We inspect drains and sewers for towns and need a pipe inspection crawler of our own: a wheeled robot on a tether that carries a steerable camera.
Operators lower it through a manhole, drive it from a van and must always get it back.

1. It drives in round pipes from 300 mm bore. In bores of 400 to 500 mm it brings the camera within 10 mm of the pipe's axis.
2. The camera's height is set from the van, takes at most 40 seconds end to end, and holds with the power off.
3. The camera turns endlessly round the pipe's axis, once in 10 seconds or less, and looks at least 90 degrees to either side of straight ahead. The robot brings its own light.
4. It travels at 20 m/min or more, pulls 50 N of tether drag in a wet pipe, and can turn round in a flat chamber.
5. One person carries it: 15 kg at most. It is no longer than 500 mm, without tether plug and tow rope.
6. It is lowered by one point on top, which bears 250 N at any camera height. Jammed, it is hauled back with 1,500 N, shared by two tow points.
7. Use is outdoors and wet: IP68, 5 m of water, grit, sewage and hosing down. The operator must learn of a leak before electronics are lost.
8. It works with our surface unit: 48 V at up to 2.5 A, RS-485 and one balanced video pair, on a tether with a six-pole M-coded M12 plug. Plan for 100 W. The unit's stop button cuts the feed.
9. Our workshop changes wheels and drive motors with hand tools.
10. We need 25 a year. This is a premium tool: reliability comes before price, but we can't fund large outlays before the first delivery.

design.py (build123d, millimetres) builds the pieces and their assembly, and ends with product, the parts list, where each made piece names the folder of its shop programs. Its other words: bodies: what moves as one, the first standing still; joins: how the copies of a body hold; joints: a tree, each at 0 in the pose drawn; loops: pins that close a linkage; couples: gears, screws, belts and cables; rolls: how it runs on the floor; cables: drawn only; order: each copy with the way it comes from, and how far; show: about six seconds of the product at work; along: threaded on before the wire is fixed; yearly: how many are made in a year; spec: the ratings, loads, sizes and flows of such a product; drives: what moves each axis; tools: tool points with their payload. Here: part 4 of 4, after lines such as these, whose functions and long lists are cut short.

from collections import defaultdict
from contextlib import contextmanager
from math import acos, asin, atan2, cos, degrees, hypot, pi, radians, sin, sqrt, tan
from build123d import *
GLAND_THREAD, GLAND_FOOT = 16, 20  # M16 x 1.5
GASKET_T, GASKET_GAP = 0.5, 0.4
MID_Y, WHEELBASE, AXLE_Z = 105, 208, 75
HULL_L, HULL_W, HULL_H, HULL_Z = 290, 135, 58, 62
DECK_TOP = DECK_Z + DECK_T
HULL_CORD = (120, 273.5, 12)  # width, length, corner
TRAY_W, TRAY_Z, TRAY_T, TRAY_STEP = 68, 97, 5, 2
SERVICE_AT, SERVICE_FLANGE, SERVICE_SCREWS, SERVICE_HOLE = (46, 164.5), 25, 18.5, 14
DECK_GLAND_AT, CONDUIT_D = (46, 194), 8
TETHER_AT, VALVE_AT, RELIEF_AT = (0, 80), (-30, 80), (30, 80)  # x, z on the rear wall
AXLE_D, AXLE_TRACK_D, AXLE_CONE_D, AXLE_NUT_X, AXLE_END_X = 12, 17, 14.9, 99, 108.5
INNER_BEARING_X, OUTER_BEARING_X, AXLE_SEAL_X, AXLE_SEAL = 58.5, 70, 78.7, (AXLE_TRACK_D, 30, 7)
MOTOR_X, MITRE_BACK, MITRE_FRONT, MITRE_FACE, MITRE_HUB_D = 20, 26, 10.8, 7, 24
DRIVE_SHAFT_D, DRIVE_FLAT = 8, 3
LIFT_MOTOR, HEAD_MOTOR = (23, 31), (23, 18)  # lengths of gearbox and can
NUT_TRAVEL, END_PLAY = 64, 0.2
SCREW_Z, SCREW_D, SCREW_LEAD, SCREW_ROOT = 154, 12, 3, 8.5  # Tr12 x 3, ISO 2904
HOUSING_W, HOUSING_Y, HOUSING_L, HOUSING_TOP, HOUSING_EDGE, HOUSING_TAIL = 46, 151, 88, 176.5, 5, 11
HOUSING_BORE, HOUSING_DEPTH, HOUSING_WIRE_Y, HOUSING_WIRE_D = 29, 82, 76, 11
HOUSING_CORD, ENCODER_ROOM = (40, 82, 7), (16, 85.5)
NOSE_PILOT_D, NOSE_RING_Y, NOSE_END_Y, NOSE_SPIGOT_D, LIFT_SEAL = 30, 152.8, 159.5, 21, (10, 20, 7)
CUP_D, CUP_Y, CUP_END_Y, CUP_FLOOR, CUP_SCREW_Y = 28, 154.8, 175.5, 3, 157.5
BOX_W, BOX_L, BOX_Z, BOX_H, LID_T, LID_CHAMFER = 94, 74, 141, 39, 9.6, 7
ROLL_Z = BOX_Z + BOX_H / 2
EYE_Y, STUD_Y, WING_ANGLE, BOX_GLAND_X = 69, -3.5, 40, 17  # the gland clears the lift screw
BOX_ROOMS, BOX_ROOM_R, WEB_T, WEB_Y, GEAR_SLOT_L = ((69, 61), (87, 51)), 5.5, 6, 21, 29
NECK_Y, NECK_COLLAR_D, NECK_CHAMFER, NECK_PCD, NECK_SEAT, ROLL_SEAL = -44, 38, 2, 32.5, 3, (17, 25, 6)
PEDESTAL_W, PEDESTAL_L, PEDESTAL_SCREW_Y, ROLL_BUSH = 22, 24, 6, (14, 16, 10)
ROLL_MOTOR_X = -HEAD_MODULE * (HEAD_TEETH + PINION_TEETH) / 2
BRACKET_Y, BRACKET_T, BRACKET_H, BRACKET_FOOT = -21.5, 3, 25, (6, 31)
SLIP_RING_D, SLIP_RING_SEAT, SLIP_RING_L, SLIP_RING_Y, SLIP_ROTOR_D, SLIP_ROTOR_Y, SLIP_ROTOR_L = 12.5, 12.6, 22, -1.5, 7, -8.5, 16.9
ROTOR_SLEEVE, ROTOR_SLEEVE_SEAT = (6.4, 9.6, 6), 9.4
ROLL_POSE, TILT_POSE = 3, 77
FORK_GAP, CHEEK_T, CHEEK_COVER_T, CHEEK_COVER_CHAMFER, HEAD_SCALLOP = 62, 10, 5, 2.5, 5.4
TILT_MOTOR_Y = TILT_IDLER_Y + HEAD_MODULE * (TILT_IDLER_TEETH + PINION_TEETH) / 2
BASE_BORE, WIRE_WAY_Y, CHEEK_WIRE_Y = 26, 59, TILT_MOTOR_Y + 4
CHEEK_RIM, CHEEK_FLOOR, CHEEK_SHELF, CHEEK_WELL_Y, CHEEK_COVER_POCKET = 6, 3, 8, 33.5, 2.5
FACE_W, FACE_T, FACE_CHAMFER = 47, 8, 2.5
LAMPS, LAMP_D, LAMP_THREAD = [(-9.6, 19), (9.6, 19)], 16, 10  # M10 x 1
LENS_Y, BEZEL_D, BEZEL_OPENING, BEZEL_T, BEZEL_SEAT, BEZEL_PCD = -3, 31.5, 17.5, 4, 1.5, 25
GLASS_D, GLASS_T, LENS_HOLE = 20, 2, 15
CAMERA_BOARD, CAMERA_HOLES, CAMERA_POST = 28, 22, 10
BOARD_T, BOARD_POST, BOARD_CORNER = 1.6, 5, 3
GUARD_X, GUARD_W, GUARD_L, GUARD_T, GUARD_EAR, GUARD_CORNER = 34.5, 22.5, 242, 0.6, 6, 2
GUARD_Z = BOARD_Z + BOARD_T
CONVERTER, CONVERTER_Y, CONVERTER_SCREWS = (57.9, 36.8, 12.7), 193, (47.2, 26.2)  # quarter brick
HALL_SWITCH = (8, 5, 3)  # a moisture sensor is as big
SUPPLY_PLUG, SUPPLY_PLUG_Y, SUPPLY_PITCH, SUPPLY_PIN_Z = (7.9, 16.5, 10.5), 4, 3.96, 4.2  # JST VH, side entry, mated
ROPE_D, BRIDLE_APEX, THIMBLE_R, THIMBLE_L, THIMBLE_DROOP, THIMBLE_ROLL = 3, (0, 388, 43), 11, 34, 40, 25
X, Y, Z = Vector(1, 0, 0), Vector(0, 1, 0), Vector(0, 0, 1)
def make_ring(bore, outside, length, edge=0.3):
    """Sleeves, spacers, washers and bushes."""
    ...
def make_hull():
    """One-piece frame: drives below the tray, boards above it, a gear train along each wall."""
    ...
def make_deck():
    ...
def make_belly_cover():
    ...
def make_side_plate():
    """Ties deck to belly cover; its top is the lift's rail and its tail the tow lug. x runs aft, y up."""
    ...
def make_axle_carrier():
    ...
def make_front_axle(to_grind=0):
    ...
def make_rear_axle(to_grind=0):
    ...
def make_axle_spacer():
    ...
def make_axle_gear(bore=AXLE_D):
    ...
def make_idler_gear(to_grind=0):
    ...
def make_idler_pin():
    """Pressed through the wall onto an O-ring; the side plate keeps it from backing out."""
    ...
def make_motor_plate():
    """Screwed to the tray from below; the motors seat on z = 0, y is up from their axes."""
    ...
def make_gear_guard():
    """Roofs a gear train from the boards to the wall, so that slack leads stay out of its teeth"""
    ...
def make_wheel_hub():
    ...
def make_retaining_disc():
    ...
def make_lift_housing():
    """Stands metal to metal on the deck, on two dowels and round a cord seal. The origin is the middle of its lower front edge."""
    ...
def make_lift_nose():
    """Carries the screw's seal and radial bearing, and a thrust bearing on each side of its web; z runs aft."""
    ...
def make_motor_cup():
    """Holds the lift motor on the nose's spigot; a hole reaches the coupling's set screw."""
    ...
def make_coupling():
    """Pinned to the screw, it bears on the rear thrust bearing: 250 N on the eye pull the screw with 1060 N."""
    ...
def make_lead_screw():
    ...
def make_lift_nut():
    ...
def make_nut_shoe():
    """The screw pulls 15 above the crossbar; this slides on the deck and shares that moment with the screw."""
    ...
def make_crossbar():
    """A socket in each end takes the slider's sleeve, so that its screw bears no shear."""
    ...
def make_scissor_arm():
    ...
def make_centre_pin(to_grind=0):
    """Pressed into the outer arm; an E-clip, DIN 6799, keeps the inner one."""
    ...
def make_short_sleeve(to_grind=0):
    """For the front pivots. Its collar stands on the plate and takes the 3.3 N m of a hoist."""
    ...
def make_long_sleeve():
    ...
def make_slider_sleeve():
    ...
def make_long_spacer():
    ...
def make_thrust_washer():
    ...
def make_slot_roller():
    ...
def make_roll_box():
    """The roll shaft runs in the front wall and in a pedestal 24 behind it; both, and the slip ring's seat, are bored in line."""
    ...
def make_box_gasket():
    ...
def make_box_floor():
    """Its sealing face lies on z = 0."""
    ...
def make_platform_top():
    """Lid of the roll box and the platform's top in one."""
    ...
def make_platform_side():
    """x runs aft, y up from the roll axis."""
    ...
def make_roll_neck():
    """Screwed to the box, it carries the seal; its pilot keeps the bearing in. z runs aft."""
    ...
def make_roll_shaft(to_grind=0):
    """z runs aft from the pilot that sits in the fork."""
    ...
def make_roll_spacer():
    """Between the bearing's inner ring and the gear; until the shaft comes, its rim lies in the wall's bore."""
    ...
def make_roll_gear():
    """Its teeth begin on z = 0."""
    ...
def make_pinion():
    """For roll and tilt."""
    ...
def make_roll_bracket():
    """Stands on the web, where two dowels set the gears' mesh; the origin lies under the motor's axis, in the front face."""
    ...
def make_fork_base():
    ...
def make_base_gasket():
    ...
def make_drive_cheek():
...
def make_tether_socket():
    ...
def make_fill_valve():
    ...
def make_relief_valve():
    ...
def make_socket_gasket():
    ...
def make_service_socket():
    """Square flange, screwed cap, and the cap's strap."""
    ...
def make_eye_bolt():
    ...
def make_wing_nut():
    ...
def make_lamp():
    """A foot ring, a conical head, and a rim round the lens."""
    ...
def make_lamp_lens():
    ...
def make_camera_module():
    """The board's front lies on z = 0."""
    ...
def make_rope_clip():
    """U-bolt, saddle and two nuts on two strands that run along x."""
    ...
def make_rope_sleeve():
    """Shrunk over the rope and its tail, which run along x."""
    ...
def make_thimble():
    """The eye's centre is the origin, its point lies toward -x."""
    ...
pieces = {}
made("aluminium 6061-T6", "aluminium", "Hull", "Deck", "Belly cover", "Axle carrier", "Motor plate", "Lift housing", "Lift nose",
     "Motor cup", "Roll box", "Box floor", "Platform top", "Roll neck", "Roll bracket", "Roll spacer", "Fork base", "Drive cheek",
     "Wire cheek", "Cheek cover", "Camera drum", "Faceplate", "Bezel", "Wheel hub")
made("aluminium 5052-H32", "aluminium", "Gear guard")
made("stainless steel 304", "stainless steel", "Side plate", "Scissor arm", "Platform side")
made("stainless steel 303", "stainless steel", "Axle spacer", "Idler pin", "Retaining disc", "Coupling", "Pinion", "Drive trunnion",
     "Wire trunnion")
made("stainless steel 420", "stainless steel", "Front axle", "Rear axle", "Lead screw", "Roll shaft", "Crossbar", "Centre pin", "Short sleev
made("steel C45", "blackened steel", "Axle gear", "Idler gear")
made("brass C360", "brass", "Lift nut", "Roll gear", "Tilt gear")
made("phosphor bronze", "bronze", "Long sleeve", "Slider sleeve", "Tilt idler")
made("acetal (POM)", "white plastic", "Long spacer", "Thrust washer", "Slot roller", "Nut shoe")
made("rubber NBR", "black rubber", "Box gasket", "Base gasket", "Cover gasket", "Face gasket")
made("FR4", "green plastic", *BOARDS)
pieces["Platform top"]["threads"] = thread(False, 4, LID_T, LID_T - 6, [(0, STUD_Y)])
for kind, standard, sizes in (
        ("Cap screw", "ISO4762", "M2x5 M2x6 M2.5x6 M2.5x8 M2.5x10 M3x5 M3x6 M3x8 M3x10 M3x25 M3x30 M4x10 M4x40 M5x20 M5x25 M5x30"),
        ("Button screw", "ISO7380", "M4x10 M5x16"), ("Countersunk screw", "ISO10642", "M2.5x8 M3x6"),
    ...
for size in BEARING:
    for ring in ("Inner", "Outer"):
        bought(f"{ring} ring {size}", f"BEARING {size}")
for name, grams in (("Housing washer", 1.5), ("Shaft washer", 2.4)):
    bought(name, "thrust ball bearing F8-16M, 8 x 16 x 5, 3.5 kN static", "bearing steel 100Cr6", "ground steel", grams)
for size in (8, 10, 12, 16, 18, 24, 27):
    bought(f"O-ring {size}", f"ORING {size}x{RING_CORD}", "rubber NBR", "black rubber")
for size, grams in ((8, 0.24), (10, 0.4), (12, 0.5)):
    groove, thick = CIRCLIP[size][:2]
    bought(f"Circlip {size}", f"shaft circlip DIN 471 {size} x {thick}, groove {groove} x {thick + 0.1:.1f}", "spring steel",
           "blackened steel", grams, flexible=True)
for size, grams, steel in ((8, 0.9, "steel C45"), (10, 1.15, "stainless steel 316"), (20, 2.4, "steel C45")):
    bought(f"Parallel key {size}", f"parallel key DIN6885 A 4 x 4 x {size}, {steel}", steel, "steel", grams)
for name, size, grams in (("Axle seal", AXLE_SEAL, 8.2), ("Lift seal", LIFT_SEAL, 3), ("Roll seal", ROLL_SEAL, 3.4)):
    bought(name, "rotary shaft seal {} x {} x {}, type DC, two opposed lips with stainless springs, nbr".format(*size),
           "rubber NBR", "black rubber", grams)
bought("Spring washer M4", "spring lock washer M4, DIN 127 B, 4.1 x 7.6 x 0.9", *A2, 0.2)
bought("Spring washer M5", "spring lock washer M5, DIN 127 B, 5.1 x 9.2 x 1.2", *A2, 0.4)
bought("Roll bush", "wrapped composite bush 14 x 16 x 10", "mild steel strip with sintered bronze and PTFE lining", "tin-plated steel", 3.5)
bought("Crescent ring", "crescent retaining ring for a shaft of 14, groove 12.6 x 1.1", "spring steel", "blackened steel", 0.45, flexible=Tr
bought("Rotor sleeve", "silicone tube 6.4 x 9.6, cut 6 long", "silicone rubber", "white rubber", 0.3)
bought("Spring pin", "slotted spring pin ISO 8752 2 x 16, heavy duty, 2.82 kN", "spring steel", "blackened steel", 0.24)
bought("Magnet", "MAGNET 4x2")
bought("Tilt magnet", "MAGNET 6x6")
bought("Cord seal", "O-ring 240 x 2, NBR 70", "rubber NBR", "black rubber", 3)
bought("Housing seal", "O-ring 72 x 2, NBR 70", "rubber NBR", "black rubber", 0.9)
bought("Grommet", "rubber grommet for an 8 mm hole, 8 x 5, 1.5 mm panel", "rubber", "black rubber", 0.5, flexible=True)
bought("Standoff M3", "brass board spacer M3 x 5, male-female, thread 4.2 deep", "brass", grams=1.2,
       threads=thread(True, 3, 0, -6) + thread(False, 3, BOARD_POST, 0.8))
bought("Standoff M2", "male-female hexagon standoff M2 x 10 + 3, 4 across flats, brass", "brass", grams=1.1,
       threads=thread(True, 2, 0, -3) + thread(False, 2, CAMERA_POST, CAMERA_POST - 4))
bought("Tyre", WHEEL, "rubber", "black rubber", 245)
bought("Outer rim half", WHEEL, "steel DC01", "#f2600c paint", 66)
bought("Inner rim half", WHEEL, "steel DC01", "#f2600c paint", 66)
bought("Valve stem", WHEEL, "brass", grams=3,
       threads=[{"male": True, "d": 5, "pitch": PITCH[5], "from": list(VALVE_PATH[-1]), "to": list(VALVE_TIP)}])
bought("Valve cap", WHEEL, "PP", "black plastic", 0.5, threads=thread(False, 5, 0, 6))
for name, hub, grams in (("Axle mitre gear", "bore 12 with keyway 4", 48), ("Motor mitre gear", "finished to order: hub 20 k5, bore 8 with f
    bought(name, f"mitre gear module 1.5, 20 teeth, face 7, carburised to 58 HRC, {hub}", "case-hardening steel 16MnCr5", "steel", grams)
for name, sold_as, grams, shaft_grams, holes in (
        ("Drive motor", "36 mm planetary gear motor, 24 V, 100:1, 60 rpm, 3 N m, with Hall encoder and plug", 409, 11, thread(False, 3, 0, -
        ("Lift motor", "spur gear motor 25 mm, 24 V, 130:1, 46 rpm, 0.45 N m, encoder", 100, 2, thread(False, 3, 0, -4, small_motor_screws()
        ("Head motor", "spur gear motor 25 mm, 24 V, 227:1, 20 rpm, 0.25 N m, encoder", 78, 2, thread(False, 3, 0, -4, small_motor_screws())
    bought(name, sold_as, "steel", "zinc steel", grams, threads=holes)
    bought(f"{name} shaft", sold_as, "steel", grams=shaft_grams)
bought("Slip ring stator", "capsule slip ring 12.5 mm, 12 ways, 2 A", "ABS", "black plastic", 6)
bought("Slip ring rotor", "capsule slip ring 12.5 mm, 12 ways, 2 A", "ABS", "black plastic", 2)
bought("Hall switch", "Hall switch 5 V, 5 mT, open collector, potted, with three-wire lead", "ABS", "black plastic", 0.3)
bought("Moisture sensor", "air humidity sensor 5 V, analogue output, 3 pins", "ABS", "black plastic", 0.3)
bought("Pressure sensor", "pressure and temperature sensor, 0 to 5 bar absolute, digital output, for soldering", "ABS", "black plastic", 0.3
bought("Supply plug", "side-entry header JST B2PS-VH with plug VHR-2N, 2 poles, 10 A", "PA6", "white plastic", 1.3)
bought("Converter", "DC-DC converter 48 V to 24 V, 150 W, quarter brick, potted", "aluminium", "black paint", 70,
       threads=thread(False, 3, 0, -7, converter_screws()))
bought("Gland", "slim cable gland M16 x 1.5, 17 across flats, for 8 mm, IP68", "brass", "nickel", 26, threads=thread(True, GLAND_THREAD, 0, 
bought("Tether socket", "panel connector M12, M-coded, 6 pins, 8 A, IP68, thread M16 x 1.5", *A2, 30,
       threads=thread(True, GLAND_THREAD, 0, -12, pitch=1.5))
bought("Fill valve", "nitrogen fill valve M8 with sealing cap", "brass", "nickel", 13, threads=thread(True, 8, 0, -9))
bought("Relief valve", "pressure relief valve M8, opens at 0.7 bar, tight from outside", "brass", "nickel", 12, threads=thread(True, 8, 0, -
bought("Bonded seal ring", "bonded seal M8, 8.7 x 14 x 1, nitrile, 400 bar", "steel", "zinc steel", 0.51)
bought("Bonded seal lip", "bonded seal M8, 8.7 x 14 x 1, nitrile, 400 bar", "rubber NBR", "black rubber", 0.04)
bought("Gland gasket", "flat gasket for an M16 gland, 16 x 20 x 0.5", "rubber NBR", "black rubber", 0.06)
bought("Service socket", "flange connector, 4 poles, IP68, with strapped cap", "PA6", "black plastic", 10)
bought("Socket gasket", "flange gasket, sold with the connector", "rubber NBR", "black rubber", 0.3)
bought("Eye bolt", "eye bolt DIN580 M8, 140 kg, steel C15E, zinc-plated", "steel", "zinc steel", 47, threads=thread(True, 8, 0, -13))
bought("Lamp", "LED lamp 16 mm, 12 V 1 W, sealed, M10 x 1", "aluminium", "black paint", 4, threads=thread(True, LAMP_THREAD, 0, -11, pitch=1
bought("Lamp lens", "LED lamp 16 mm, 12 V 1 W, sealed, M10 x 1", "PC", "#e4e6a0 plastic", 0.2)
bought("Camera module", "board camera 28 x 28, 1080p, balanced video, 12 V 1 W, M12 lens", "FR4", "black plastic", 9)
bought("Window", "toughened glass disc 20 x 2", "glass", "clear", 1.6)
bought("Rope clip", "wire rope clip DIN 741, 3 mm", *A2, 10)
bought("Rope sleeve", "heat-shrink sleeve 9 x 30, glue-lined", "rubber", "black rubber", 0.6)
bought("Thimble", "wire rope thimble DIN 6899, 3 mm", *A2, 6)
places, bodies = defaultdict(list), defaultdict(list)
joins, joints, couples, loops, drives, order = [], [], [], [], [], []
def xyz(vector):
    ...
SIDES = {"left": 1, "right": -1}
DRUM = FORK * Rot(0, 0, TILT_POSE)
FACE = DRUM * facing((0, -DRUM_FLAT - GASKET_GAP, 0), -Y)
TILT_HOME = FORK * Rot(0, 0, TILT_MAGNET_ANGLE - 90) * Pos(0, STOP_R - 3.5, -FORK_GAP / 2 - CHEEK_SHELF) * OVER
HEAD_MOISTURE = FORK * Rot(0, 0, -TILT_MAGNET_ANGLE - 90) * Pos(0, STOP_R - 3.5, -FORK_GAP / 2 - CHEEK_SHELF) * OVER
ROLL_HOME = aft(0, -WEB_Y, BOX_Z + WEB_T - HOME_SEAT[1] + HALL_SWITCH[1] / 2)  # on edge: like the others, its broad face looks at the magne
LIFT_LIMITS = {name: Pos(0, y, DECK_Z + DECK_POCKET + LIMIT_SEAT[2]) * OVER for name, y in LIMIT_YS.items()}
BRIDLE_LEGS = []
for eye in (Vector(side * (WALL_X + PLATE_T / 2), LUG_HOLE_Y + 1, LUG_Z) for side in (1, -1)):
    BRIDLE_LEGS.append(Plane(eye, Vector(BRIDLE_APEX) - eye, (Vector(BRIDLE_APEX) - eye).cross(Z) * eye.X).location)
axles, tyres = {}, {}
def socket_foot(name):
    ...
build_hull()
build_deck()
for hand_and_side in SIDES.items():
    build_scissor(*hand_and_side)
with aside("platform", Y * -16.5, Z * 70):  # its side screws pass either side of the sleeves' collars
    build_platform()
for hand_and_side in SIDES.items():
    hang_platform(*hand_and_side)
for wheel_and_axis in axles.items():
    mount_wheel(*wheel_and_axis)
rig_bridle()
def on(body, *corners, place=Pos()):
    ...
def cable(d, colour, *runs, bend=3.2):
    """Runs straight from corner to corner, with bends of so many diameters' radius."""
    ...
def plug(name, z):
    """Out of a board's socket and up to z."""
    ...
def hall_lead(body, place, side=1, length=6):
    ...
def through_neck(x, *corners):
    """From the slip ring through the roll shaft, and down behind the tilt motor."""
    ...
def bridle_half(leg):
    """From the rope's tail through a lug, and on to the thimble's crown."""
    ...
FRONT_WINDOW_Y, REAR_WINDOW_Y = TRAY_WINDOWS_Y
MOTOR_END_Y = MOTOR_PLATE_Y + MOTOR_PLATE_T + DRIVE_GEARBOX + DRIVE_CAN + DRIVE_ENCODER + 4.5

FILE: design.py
CONVERTER_Z, COVER_Z = TRAY_Z - CONVERTER[2] / 2, -FORK_GAP / 2 - CHEEK_T - GASKET_GAP - CHEEK_COVER_POCKET
DECK_GLAND, BOX_GLAND = (*DECK_GLAND_AT, DECK_TOP - 6), (BOX_GLAND_X, BOX_L / 2 - 6, ROLL_Z)
ROLL_ENCODER_Y, LIFT_ENCODER_Y = BRACKET_Y + BRACKET_T + sum(HEAD_MOTOR) + 1.8, CUP_END_Y + sum(LIFT_MOTOR) + 1.6
SUPPLY_LEAD = socket_foot("supply") + (0, SUPPLY_PLUG_Y + SUPPLY_PLUG[1], SUPPLY_PIN_Z)
SUPPLY_DROP_Y, SLIP_LEAD_Y = SUPPLY_LEAD.Y + 8, SLIP_RING_Y + SLIP_RING_L + 7
FEED_X, HARNESS_Z = 14, GUARD_Z + GUARD_T + 2

# Rails: 48 V, 2.5 A from the surface unit, whose stop button cuts it, by the tether socket to the power board (fuse 3.15 A,
#   which opens only if the surface unit's own limit has failed);
#   24 V, 6 A from the converter to the motor board; there 12 V, 1 A for camera and lamps, and 5 V, 1 A for logic and sensors.
#   Both drive motors at their limit would take 2.3 A from the tether, so the firmware holds lift and head back meanwhile
#   and caps the drives, to keep the whole robot within 2.08 A.
# Drive motors, 24 V, 2 A at peak: a DRV8871 each on the motor board; six-core leads with the encoders, through the tray's front window.
# Lift motor, 0.35 A: a DRV8871; six-core lead through the deck. Its two Hall switches: inputs of the control board.
# Roll and tilt motors, 0.11 A: a DRV8871 each, by the harness in the blue conduit to the head board; tilt goes on by the slip ring.
# Roll and tilt encoders, home switches and both moisture sensors: by head board, conduit, motor board and ribbon to the control board.
#   The head's moisture sensor shares the tilt switch's lead and has a way of its own in the slip ring.
# Lamps, 12 V, 0.2 A: a MOSFET on the head board. Camera: 12 V and a video pair, which passes head, motor and power board to the tether.
# RS-485 runs from tether and service socket over the power board to the control board. There are no brakes and no fans.
cables = [
    cable(2.2, "black rubber", on("chassis", (0, MID_Y + HULL_L / 2 + GASKET_GAP - 12, TETHER_AT[1]), (0, REAR_WINDOW_Y, TETHER_AT[1]), (0, REAR_WINDOW_Y, 119)),
          plug("tether", 119)[::-1]),
    cable(2, "red plastic", plug("converter", 118), on("chassis", (FEED_X, REAR_WINDOW_Y, 118), (FEED_X, REAR_WINDOW_Y, CONVERTER_Z),
                                                      (FEED_X, CONVERTER_Y + CONVERTER[1] / 2, CONVERTER_Z))),
    cable(2.4, "red plastic", on("chassis", SUPPLY_LEAD, (0, SUPPLY_DROP_Y, SUPPLY_LEAD.Z), (0, SUPPLY_DROP_Y, CONVERTER_Z),
                                 (0, CONVERTER_Y - CONVERTER[1] / 2, CONVERTER_Z))),
    *[cable(2.2, "black rubber", plug(f"{hand} motor", 119), on("chassis", *[(side * MOTOR_X, y, z) for y, z in (
        (FRONT_WINDOW_Y, 119), (FRONT_WINDOW_Y, AXLE_Z + 7), (MOTOR_END_Y, AXLE_Z + 7))])) for hand, side in SIDES.items()],
    cable(1.8, "black rubber", plug("lift motor", 122.5), on("chassis", (-9, 150, 122.5), *[
        (0, HOUSING_Y + HOUSING_WIRE_Y, z) for z in (121.5, 131)], (0, LIFT_ENCODER_Y, SCREW_Z - 11))),
    cable(1.5, "grey plastic", plug("service", 116), on("chassis", (*SERVICE_AT, 116), (*SERVICE_AT, DECK_TOP + GASKET_GAP - 9))),
    cable(1.5, "grey plastic", plug("bus out", 118), on("chassis", (-42, 190, 118), (-42, 5, 118)), plug("bus in", 118)[::-1]),
    cable(1.5, "yellow plastic", plug("video in", 118), on("chassis", (-38, 177, 118), (-38, 97, 118)), plug("video out", 118)[::-1]),
    cable(1, "grey plastic", plug("motor ribbon", 119), plug("control ribbon", 119)[::-1]),
    *[cable(1.2, "grey plastic", plug(name, spot.position.Z - HALL_SWITCH[2] / 2), hall_lead("chassis", spot, side))
      for (name, spot), side in zip(LIFT_LIMITS.items(), (-1, 1))],
    cable(3, "black rubber", plug("head", 121), on("chassis", (46, 110, 121), (46, 140, HARNESS_Z), (*DECK_GLAND_AT, HARNESS_Z), DECK_GLAND)),
    {"d": CONDUIT_D, "finish": "#0aa5d8 plastic", "through": [[body, list(point), xyz(Vector(way).normalized())] for body, point, way in (
        ("chassis", DECK_GLAND, Z), ("chassis", (*DECK_GLAND_AT, 147), Z), ("chassis", (37, 200, 183), (-0.45, 0.1, 0.9)),
        ("chassis", (11, 192, 209), (-0.8, -0.5, 0.35)), ("platform", (-10, 127, 173), (0.25, -0.8, -0.5)),
        ("platform", (6, 92, 167), (0.45, -0.9, -0.15)), ("platform", (BOX_GLAND_X, 54, ROLL_Z), -Y), ("platform", BOX_GLAND, -Y))]},
    cable(3, "black rubber", on("platform", BOX_GLAND), plug("conduit", ROLL_Z + 6)[::-1]),
    cable(2, "black rubber", on("platform", (0, SLIP_RING_Y + SLIP_RING_L, ROLL_Z), (0, SLIP_LEAD_Y, ROLL_Z), (0, SLIP_LEAD_Y, 174.5)),
          plug("slip ring", 174.5)[::-1]),
    cable(1.8, "black rubber", on("platform", *[(ROLL_MOTOR_X, ROLL_ENCODER_Y, z) for z in (ROLL_Z + 11, 178)]), plug("roll motor", 178)[::-1]),
    cable(1.2, "grey plastic", plug("roll home", 165), on("platform", (12, HALL_SWITCH[2] / 2 - WEB_Y, 165)), hall_lead("platform", ROLL_HOME, length=8)),
    cable(1.6, "black rubber", through_neck(-1.8, (-1.8, WIRE_WAY_Y + 1.4, -23), (-8.5, TILT_MOTOR_Y, -23),
                                            (-8.5, TILT_MOTOR_Y, FORK_GAP / 2 - sum(HEAD_MOTOR) - 2.6))),
    cable(1, "grey plastic", through_neck(1.6, (1.6, WIRE_WAY_Y + 1.4, -17), (1.6, CHEEK_WIRE_Y, -27), (1.6, CHEEK_WIRE_Y, COVER_Z + 3.4)),
          hall_lead("fork", TILT_HOME, -1)),
    cable(1, "grey plastic", hall_lead("fork", TILT_HOME, length=2)[::-1], hall_lead("fork", HEAD_MOISTURE, -1, 2)),
    cable(1.7, "black rubber", through_neck(0, (0, WIRE_WAY_Y + 1.4, -17), (0, CHEEK_WIRE_Y, -27), (0, CHEEK_WIRE_Y, COVER_Z + 1), (0, 0, COVER_Z + 1)),
          on("camera", (0, 0, -16), (0, -4, -10), (0, -4, LENS_Y - 2), place=DRUM)),
    *[cable(1, "red plastic", on("camera", (x / 4, LENS_Y + 2, -14.5), (x / 4, 8, -14.5), (x, y - 2, -14.5), (x, y - 2, FACE_T - 11), place=FACE))
      for x, y in LAMPS],
    *[cable(ROPE_D, "stainless steel", bridle_half(leg), bend=THIMBLE_R / ROPE_D) for leg in BRIDLE_LEGS],
]


def copies(name, shape):
    return [place * shape for place in places[name]]


if __name__ == "__main__":
    assembly = Compound(children=[
        *copies("Hull", make_hull()),  # Hull
        *copies("Deck", make_deck()),  # Deck
        *copies("Belly cover", make_belly_cover()),  # Belly cover
        *copies("Axle carrier", make_axle_carrier()),  # Axle carrier
        *copies("Motor plate", make_motor_plate()),  # Motor plate
        *copies("Lift housing", make_lift_housing()),  # Lift housing
        *copies("Lift nose", make_lift_nose()),  # Lift nose
        *copies("Motor cup", make_motor_cup()),  # Motor cup
        *copies("Roll box", make_roll_box()),  # Roll box
        *copies("Box floor", make_box_floor()),  # Box floor
        *copies("Platform top", make_platform_top()),  # Platform top
        *copies("Roll neck", make_roll_neck()),  # Roll neck
        *copies("Roll bracket", make_roll_bracket()),  # Roll bracket
        *copies("Roll spacer", make_roll_spacer()),  # Roll spacer
        *copies("Fork base", make_fork_base()),  # Fork base
        *copies("Drive cheek", make_drive_cheek()),  # Drive cheek
        *copies("Wire cheek", make_wire_cheek()),  # Wire cheek
        *copies("Cheek cover", make_cheek_cover()),  # Cheek cover
        *copies("Camera drum", make_camera_drum()),  # Camera drum
        *copies("Faceplate", make_faceplate()),  # Faceplate
        *copies("Bezel", make_bezel()),  # Bezel
        *copies("Wheel hub", make_wheel_hub()),  # Wheel hub
        *copies("Gear guard", make_gear_guard()),  # Gear guard
        *copies("Side plate", make_side_plate()),  # Side plate
        *copies("Scissor arm", make_scissor_arm()),  # Scissor arm
        *copies("Platform side", make_platform_side()),  # Platform side
        *copies("Front axle", make_front_axle()),  # Front axle
        *copies("Rear axle", make_rear_axle()),  # Rear axle
        *copies("Axle spacer", make_axle_spacer()),  # Axle spacer
        *copies("Idler pin", make_idler_pin()),  # Idler pin
        *copies("Retaining disc", make_retaining_disc()),  # Retaining disc
        *copies("Coupling", make_coupling()),  # Coupling
        *copies("Lead screw", make_lead_screw()),  # Lead screw
        *copies("Crossbar", make_crossbar()),  # Crossbar
        *copies("Roll shaft", make_roll_shaft()),  # Roll shaft
        *copies("Pinion", make_pinion()),  # Pinion
        *copies("Drive trunnion", make_drive_trunnion()),  # Drive trunnion
        *copies("Wire trunnion", make_wire_trunnion()),  # Wire trunnion
        *copies("Centre pin", make_centre_pin()),  # Centre pin
        *copies("Axle gear", make_axle_gear()),  # Axle gear
        *copies("Idler gear", make_idler_gear()),  # Idler gear
        *copies("Lift nut", make_lift_nut()),  # Lift nut
        *copies("Roll gear", make_roll_gear()),  # Roll gear
        *copies("Tilt gear", make_tilt_gear()),  # Tilt gear
        *copies("Short sleeve", make_short_sleeve()),  # Short sleeve
        *copies("Long sleeve", make_long_sleeve()),  # Long sleeve
        *copies("Slider sleeve", make_slider_sleeve()),  # Slider sleeve
        *copies("Tilt idler", make_tilt_idler()),  # Tilt idler
        *copies("Long spacer", make_long_spacer()),  # Long spacer
        *copies("Thrust washer", make_thrust_washer()),  # Thrust washer
        *copies("Slot roller", make_slot_roller()),  # Slot roller
        *copies("Nut shoe", make_nut_shoe()),  # Nut shoe
        *copies("Box gasket", make_box_gasket()),  # Box gasket
        *copies("Base gasket", make_base_gasket()),  # Base gasket
        *copies("Cover gasket", make_cover_gasket()),  # Cover gasket
        *copies("Face gasket", make_face_gasket()),  # Face gasket
        *copies("Control board", make_control_board()),  # Control board
        *copies("Motor board", make_motor_board()),  # Motor board
        *copies("Power board", make_power_board()),  # Power board
        *copies("Head board", make_head_board()),  # Head board
        *copies("Cap screw M2x5", make_cap_screw(2, 5)),  # Cap screw M2x5
        *copies("Cap screw M2x6", make_cap_screw(2, 6)),  # Cap screw M2x6
        *copies("Cap screw M2.5x6", make_cap_screw(2.5, 6)),  # Cap screw M2.5x6
        *copies("Cap screw M2.5x8", make_cap_screw(2.5, 8)),  # Cap screw M2.5x8
        *copies("Cap screw M2.5x10", make_cap_screw(2.5, 10)),  # Cap screw M2.5x10
        *copies("Cap screw M3x5", make_cap_screw(3, 5)),  # Cap screw M3x5
        *copies("Cap screw M3x6", make_cap_screw(3, 6)),  # Cap screw M3x6
        *copies("Cap screw M3x8", make_cap_screw(3, 8)),  # Cap screw M3x8
        *copies("Cap screw M3x10", make_cap_screw(3, 10)),  # Cap screw M3x10
        *copies("Cap screw M3x25", make_cap_screw(3, 25)),  # Cap screw M3x25
        *copies("Cap screw M3x30", make_cap_screw(3, 30)),  # Cap screw M3x30
        *copies("Cap screw M4x10", make_cap_screw(4, 10)),  # Cap screw M4x10
        *copies("Cap screw M4x40", make_cap_screw(4, 40)),  # Cap screw M4x40
        *copies("Cap screw M5x20", make_cap_screw(5, 20)),  # Cap screw M5x20
        *copies("Cap screw M5x25", make_cap_screw(5, 25)),  # Cap screw M5x25
        *copies("Cap screw M5x30", make_cap_screw(5, 30)),  # Cap screw M5x30
        *copies("Button screw M4x10", make_button_screw(4, 10)),  # Button screw M4x10
        *copies("Button screw M5x16", make_button_screw(5, 16)),  # Button screw M5x16
        *copies("Countersunk screw M2.5x8", make_countersunk_screw(2.5, 8)),  # Countersunk screw M2.5x8
        *copies("Countersunk screw M3x6", make_countersunk_screw(3, 6)),  # Countersunk screw M3x6
        *copies("Set screw M3x3", make_set_screw(3, 3)),  # Set screw M3x3
        *copies("Set screw M3x4", make_set_screw(3, 4)),  # Set screw M3x4
        *copies("Set screw M3x6", make_set_screw(3, 6)),  # Set screw M3x6
        *copies("Stud M4x16", make_set_screw(4, 16)),  # Stud M4x16
        *copies("Nut M5", make_nut(5, 8, 2.5)),  # Nut M5
        *copies("Nut M8", make_nut(8, 13, 6.8)),  # Nut M8
        *copies("Wing nut M4", make_wing_nut()),  # Wing nut M4
        *copies("Washer M5", make_ring(5.3, 10, 1, 0)),  # Washer M5
        *copies("E-clip 5", make_e_clip()),  # E-clip 5
        *copies("Dowel 3x8", make_pin(3, 8)),  # Dowel 3x8
        *copies("Inner ring 6001", make_inner_ring("6001")),  # Inner ring 6001
        *copies("Outer ring 6001", make_outer_ring("6001")),  # Outer ring 6001
        *copies("Inner ring 6801", make_inner_ring("6801")),  # Inner ring 6801
        *copies("Outer ring 6801", make_outer_ring("6801")),  # Outer ring 6801
        *copies("Inner ring 6802", make_inner_ring("6802")),  # Inner ring 6802
        *copies("Outer ring 6802", make_outer_ring("6802")),  # Outer ring 6802
        *copies("Inner ring 6800", make_inner_ring("6800")),  # Inner ring 6800
        *copies("Outer ring 6800", make_outer_ring("6800")),  # Outer ring 6800
        *copies("Inner ring 6804", make_inner_ring("6804")),  # Inner ring 6804
        *copies("Outer ring 6804", make_outer_ring("6804")),  # Outer ring 6804
        *copies("Inner ring 608", make_inner_ring("608")),  # Inner ring 608
        *copies("Outer ring 608", make_outer_ring("608")),  # Outer ring 608
        *copies("Housing washer", make_housing_washer()),  # Housing washer
        *copies("Shaft washer", make_shaft_washer()),  # Shaft washer
        *copies("O-ring 8", make_o_ring(8)),  # O-ring 8
        *copies("O-ring 10", make_o_ring(10)),  # O-ring 10
        *copies("O-ring 12", make_o_ring(12)),  # O-ring 12
        *copies("O-ring 16", make_o_ring(16)),  # O-ring 16
        *copies("O-ring 18", make_o_ring(18)),  # O-ring 18
        *copies("O-ring 24", make_o_ring(24)),  # O-ring 24
        *copies("O-ring 27", make_o_ring(27)),  # O-ring 27
        *copies("Circlip 8", make_circlip(8)),  # Circlip 8
        *copies("Circlip 10", make_circlip(10)),  # Circlip 10
        *copies("Circlip 12", make_circlip(12)),  # Circlip 12
        *copies("Parallel key 8", make_key(8)),  # Parallel key 8
        *copies("Parallel key 10", make_key(10)),  # Parallel key 10
        *copies("Parallel key 20", make_key(20)),  # Parallel key 20
        *copies("Axle seal", make_shaft_seal(*AXLE_SEAL)),  # Axle seal
        *copies("Lift seal", make_shaft_seal(*LIFT_SEAL)),  # Lift seal
        *copies("Roll seal", make_shaft_seal(*ROLL_SEAL)),  # Roll seal
        *copies("Spring washer M4", make_spring_washer(4.1, 7.6, 0.9)),  # Spring washer M4
        *copies("Spring washer M5", make_spring_washer(5.1, 9.2, 1.2)),  # Spring washer M5
        *copies("Roll bush", make_ring(*ROLL_BUSH)),  # Roll bush
        *copies("Crescent ring", make_crescent_ring()),  # Crescent ring
        *copies("Rotor sleeve", make_ring(*ROTOR_SLEEVE, 0)),  # Rotor sleeve
        *copies("Spring pin", make_spring_pin()),  # Spring pin
        *copies("Magnet", make_pin(4, 2, 0)),  # Magnet
        *copies("Tilt magnet", make_pin(6, 6, 0)),  # Tilt magnet
        *copies("Cord seal", make_cord_seal(HULL_CORD)),  # Cord seal
        *copies("Housing seal", make_cord_seal(HOUSING_CORD)),  # Housing seal
        *copies("Grommet", make_grommet()),  # Grommet
        *copies("Standoff M3", make_standoff(3, BOARD_POST, 6, 5.5, 4.2)),  # Standoff M3
        *copies("Standoff M2", make_standoff(2, CAMERA_POST, 3, 4, 4)),  # Standoff M2
        *copies("Tyre", make_tyre()),  # Tyre
        *copies("Outer rim half", make_rim_half(6)),  # Outer rim half
        *copies("Inner rim half", make_rim_half(2)),  # Inner rim half
        *copies("Valve stem", make_valve_stem()),  # Valve stem
        *copies("Valve cap", make_valve_cap()),  # Valve cap
        *copies("Axle mitre gear", make_mitre_gear(AXLE_D)),  # Axle mitre gear
        *copies("Motor mitre gear", make_mitre_gear(DRIVE_SHAFT_D)),  # Motor mitre gear
        *copies("Drive motor", make_drive_motor()),  # Drive motor
        *copies("Drive motor shaft", make_motor_shaft(DRIVE_SHAFT_D, 20, 6.9, DRIVE_SHAFT_D / 2 + DRIVE_FLAT, 15)),  # Drive motor shaft
        *copies("Lift motor", make_small_motor(*LIFT_MOTOR)),  # Lift motor
        *copies("Lift motor shaft", make_small_motor_shaft()),  # Lift motor shaft
        *copies("Head motor", make_small_motor(*HEAD_MOTOR)),  # Head motor
        *copies("Head motor shaft", make_small_motor_shaft()),  # Head motor shaft
        *copies("Slip ring stator", make_slip_ring_stator()),  # Slip ring stator
        *copies("Slip ring rotor", make_pin(SLIP_ROTOR_D, SLIP_ROTOR_L)),  # Slip ring rotor
        *copies("Hall switch", make_hall_switch()),  # Hall switch
        *copies("Moisture sensor", make_moisture_sensor()),  # Moisture sensor
        *copies("Pressure sensor", make_pressure_sensor()),  # Pressure sensor
        *copies("Supply plug", make_supply_plug()),  # Supply plug
        *copies("Converter", make_converter()),  # Converter
        *copies("Gland", make_gland()),  # Gland
        *copies("Tether socket", make_tether_socket()),  # Tether socket
        *copies("Fill valve", make_fill_valve()),  # Fill valve
        *copies("Relief valve", make_relief_valve()),  # Relief valve
        *copies("Bonded seal ring", make_ring(10.6, 14, 1, 0)),  # Bonded seal ring
        *copies("Bonded seal lip", make_ring(8.7, 10.6, 1.3, 0)),  # Bonded seal lip
        *copies("Gland gasket", make_ring(GLAND_THREAD, GLAND_FOOT, GASKET_T, 0)),  # Gland gasket
        *copies("Service socket", make_service_socket()),  # Service socket
        *copies("Socket gasket", make_socket_gasket()),  # Socket gasket
        *copies("Eye bolt", make_eye_bolt()),  # Eye bolt
        *copies("Lamp", make_lamp()),  # Lamp
        *copies("Lamp lens", make_lamp_lens()),  # Lamp lens
        *copies("Camera module", make_camera_module()),  # Camera module
        *copies("Window", make_pin(GLASS_D, GLASS_T, 0.2)),  # Window
        *copies("Rope clip", make_rope_clip()),  # Rope clip
        *copies("Rope sleeve", make_rope_sleeve()),  # Rope sleeve
        *copies("Thimble", make_thimble()),  # Thimble
    ])

product = {
    "name": "Pipe inspection crawler robot",
    "yearly": 25,
    "pieces": pieces,
    "bodies": dict(bodies),
    "joins": joins,
    "joints": joints,
    "loops": loops,
    "couples": couples,
    "drives": drives,
    "rolls": {"along": xyz(-Y), "wheels": [[wheel, tyre] for wheel, tyre in tyres.items()]},
    "tools": [{"on": "Window-1", "at": xyz((FACE * Pos(0, LENS_Y, FACE_T)).position), "payload_kg": 0}],
    "cables": cables,
    "order": order,
    "show": [
        {"move": {"tilt": -TILT_POSE}, "seconds": 1},
        {"light": True, "seconds": 0.3},
        {"move": {"roll": 300}, "seconds": 1.5},
        {"move": {"lift": NUT_TRAVEL}, "seconds": 1.5},
        {"move": {"tilt": 0}, "seconds": 0.8},
        {"move": {"head roll": 360}, "seconds": 2},
    ],
    "spec": {"grams": 10000,
             "size": [247, None, 226], "volts": 48, "watts": 100, "ip": 68, "use": "outdoor, wet",
             "loads": [{"on": "Eye bolt-1", "newtons": 250, "way": xyz(Z)},
                       *[{"on": f"Side plate-{k + 1}", "newtons": 750, "way": xyz(Y), "at": xyz(leg.position)}  # hauled back by the bridle
                         for k, leg in enumerate(BRIDLE_LEGS)]]},
}
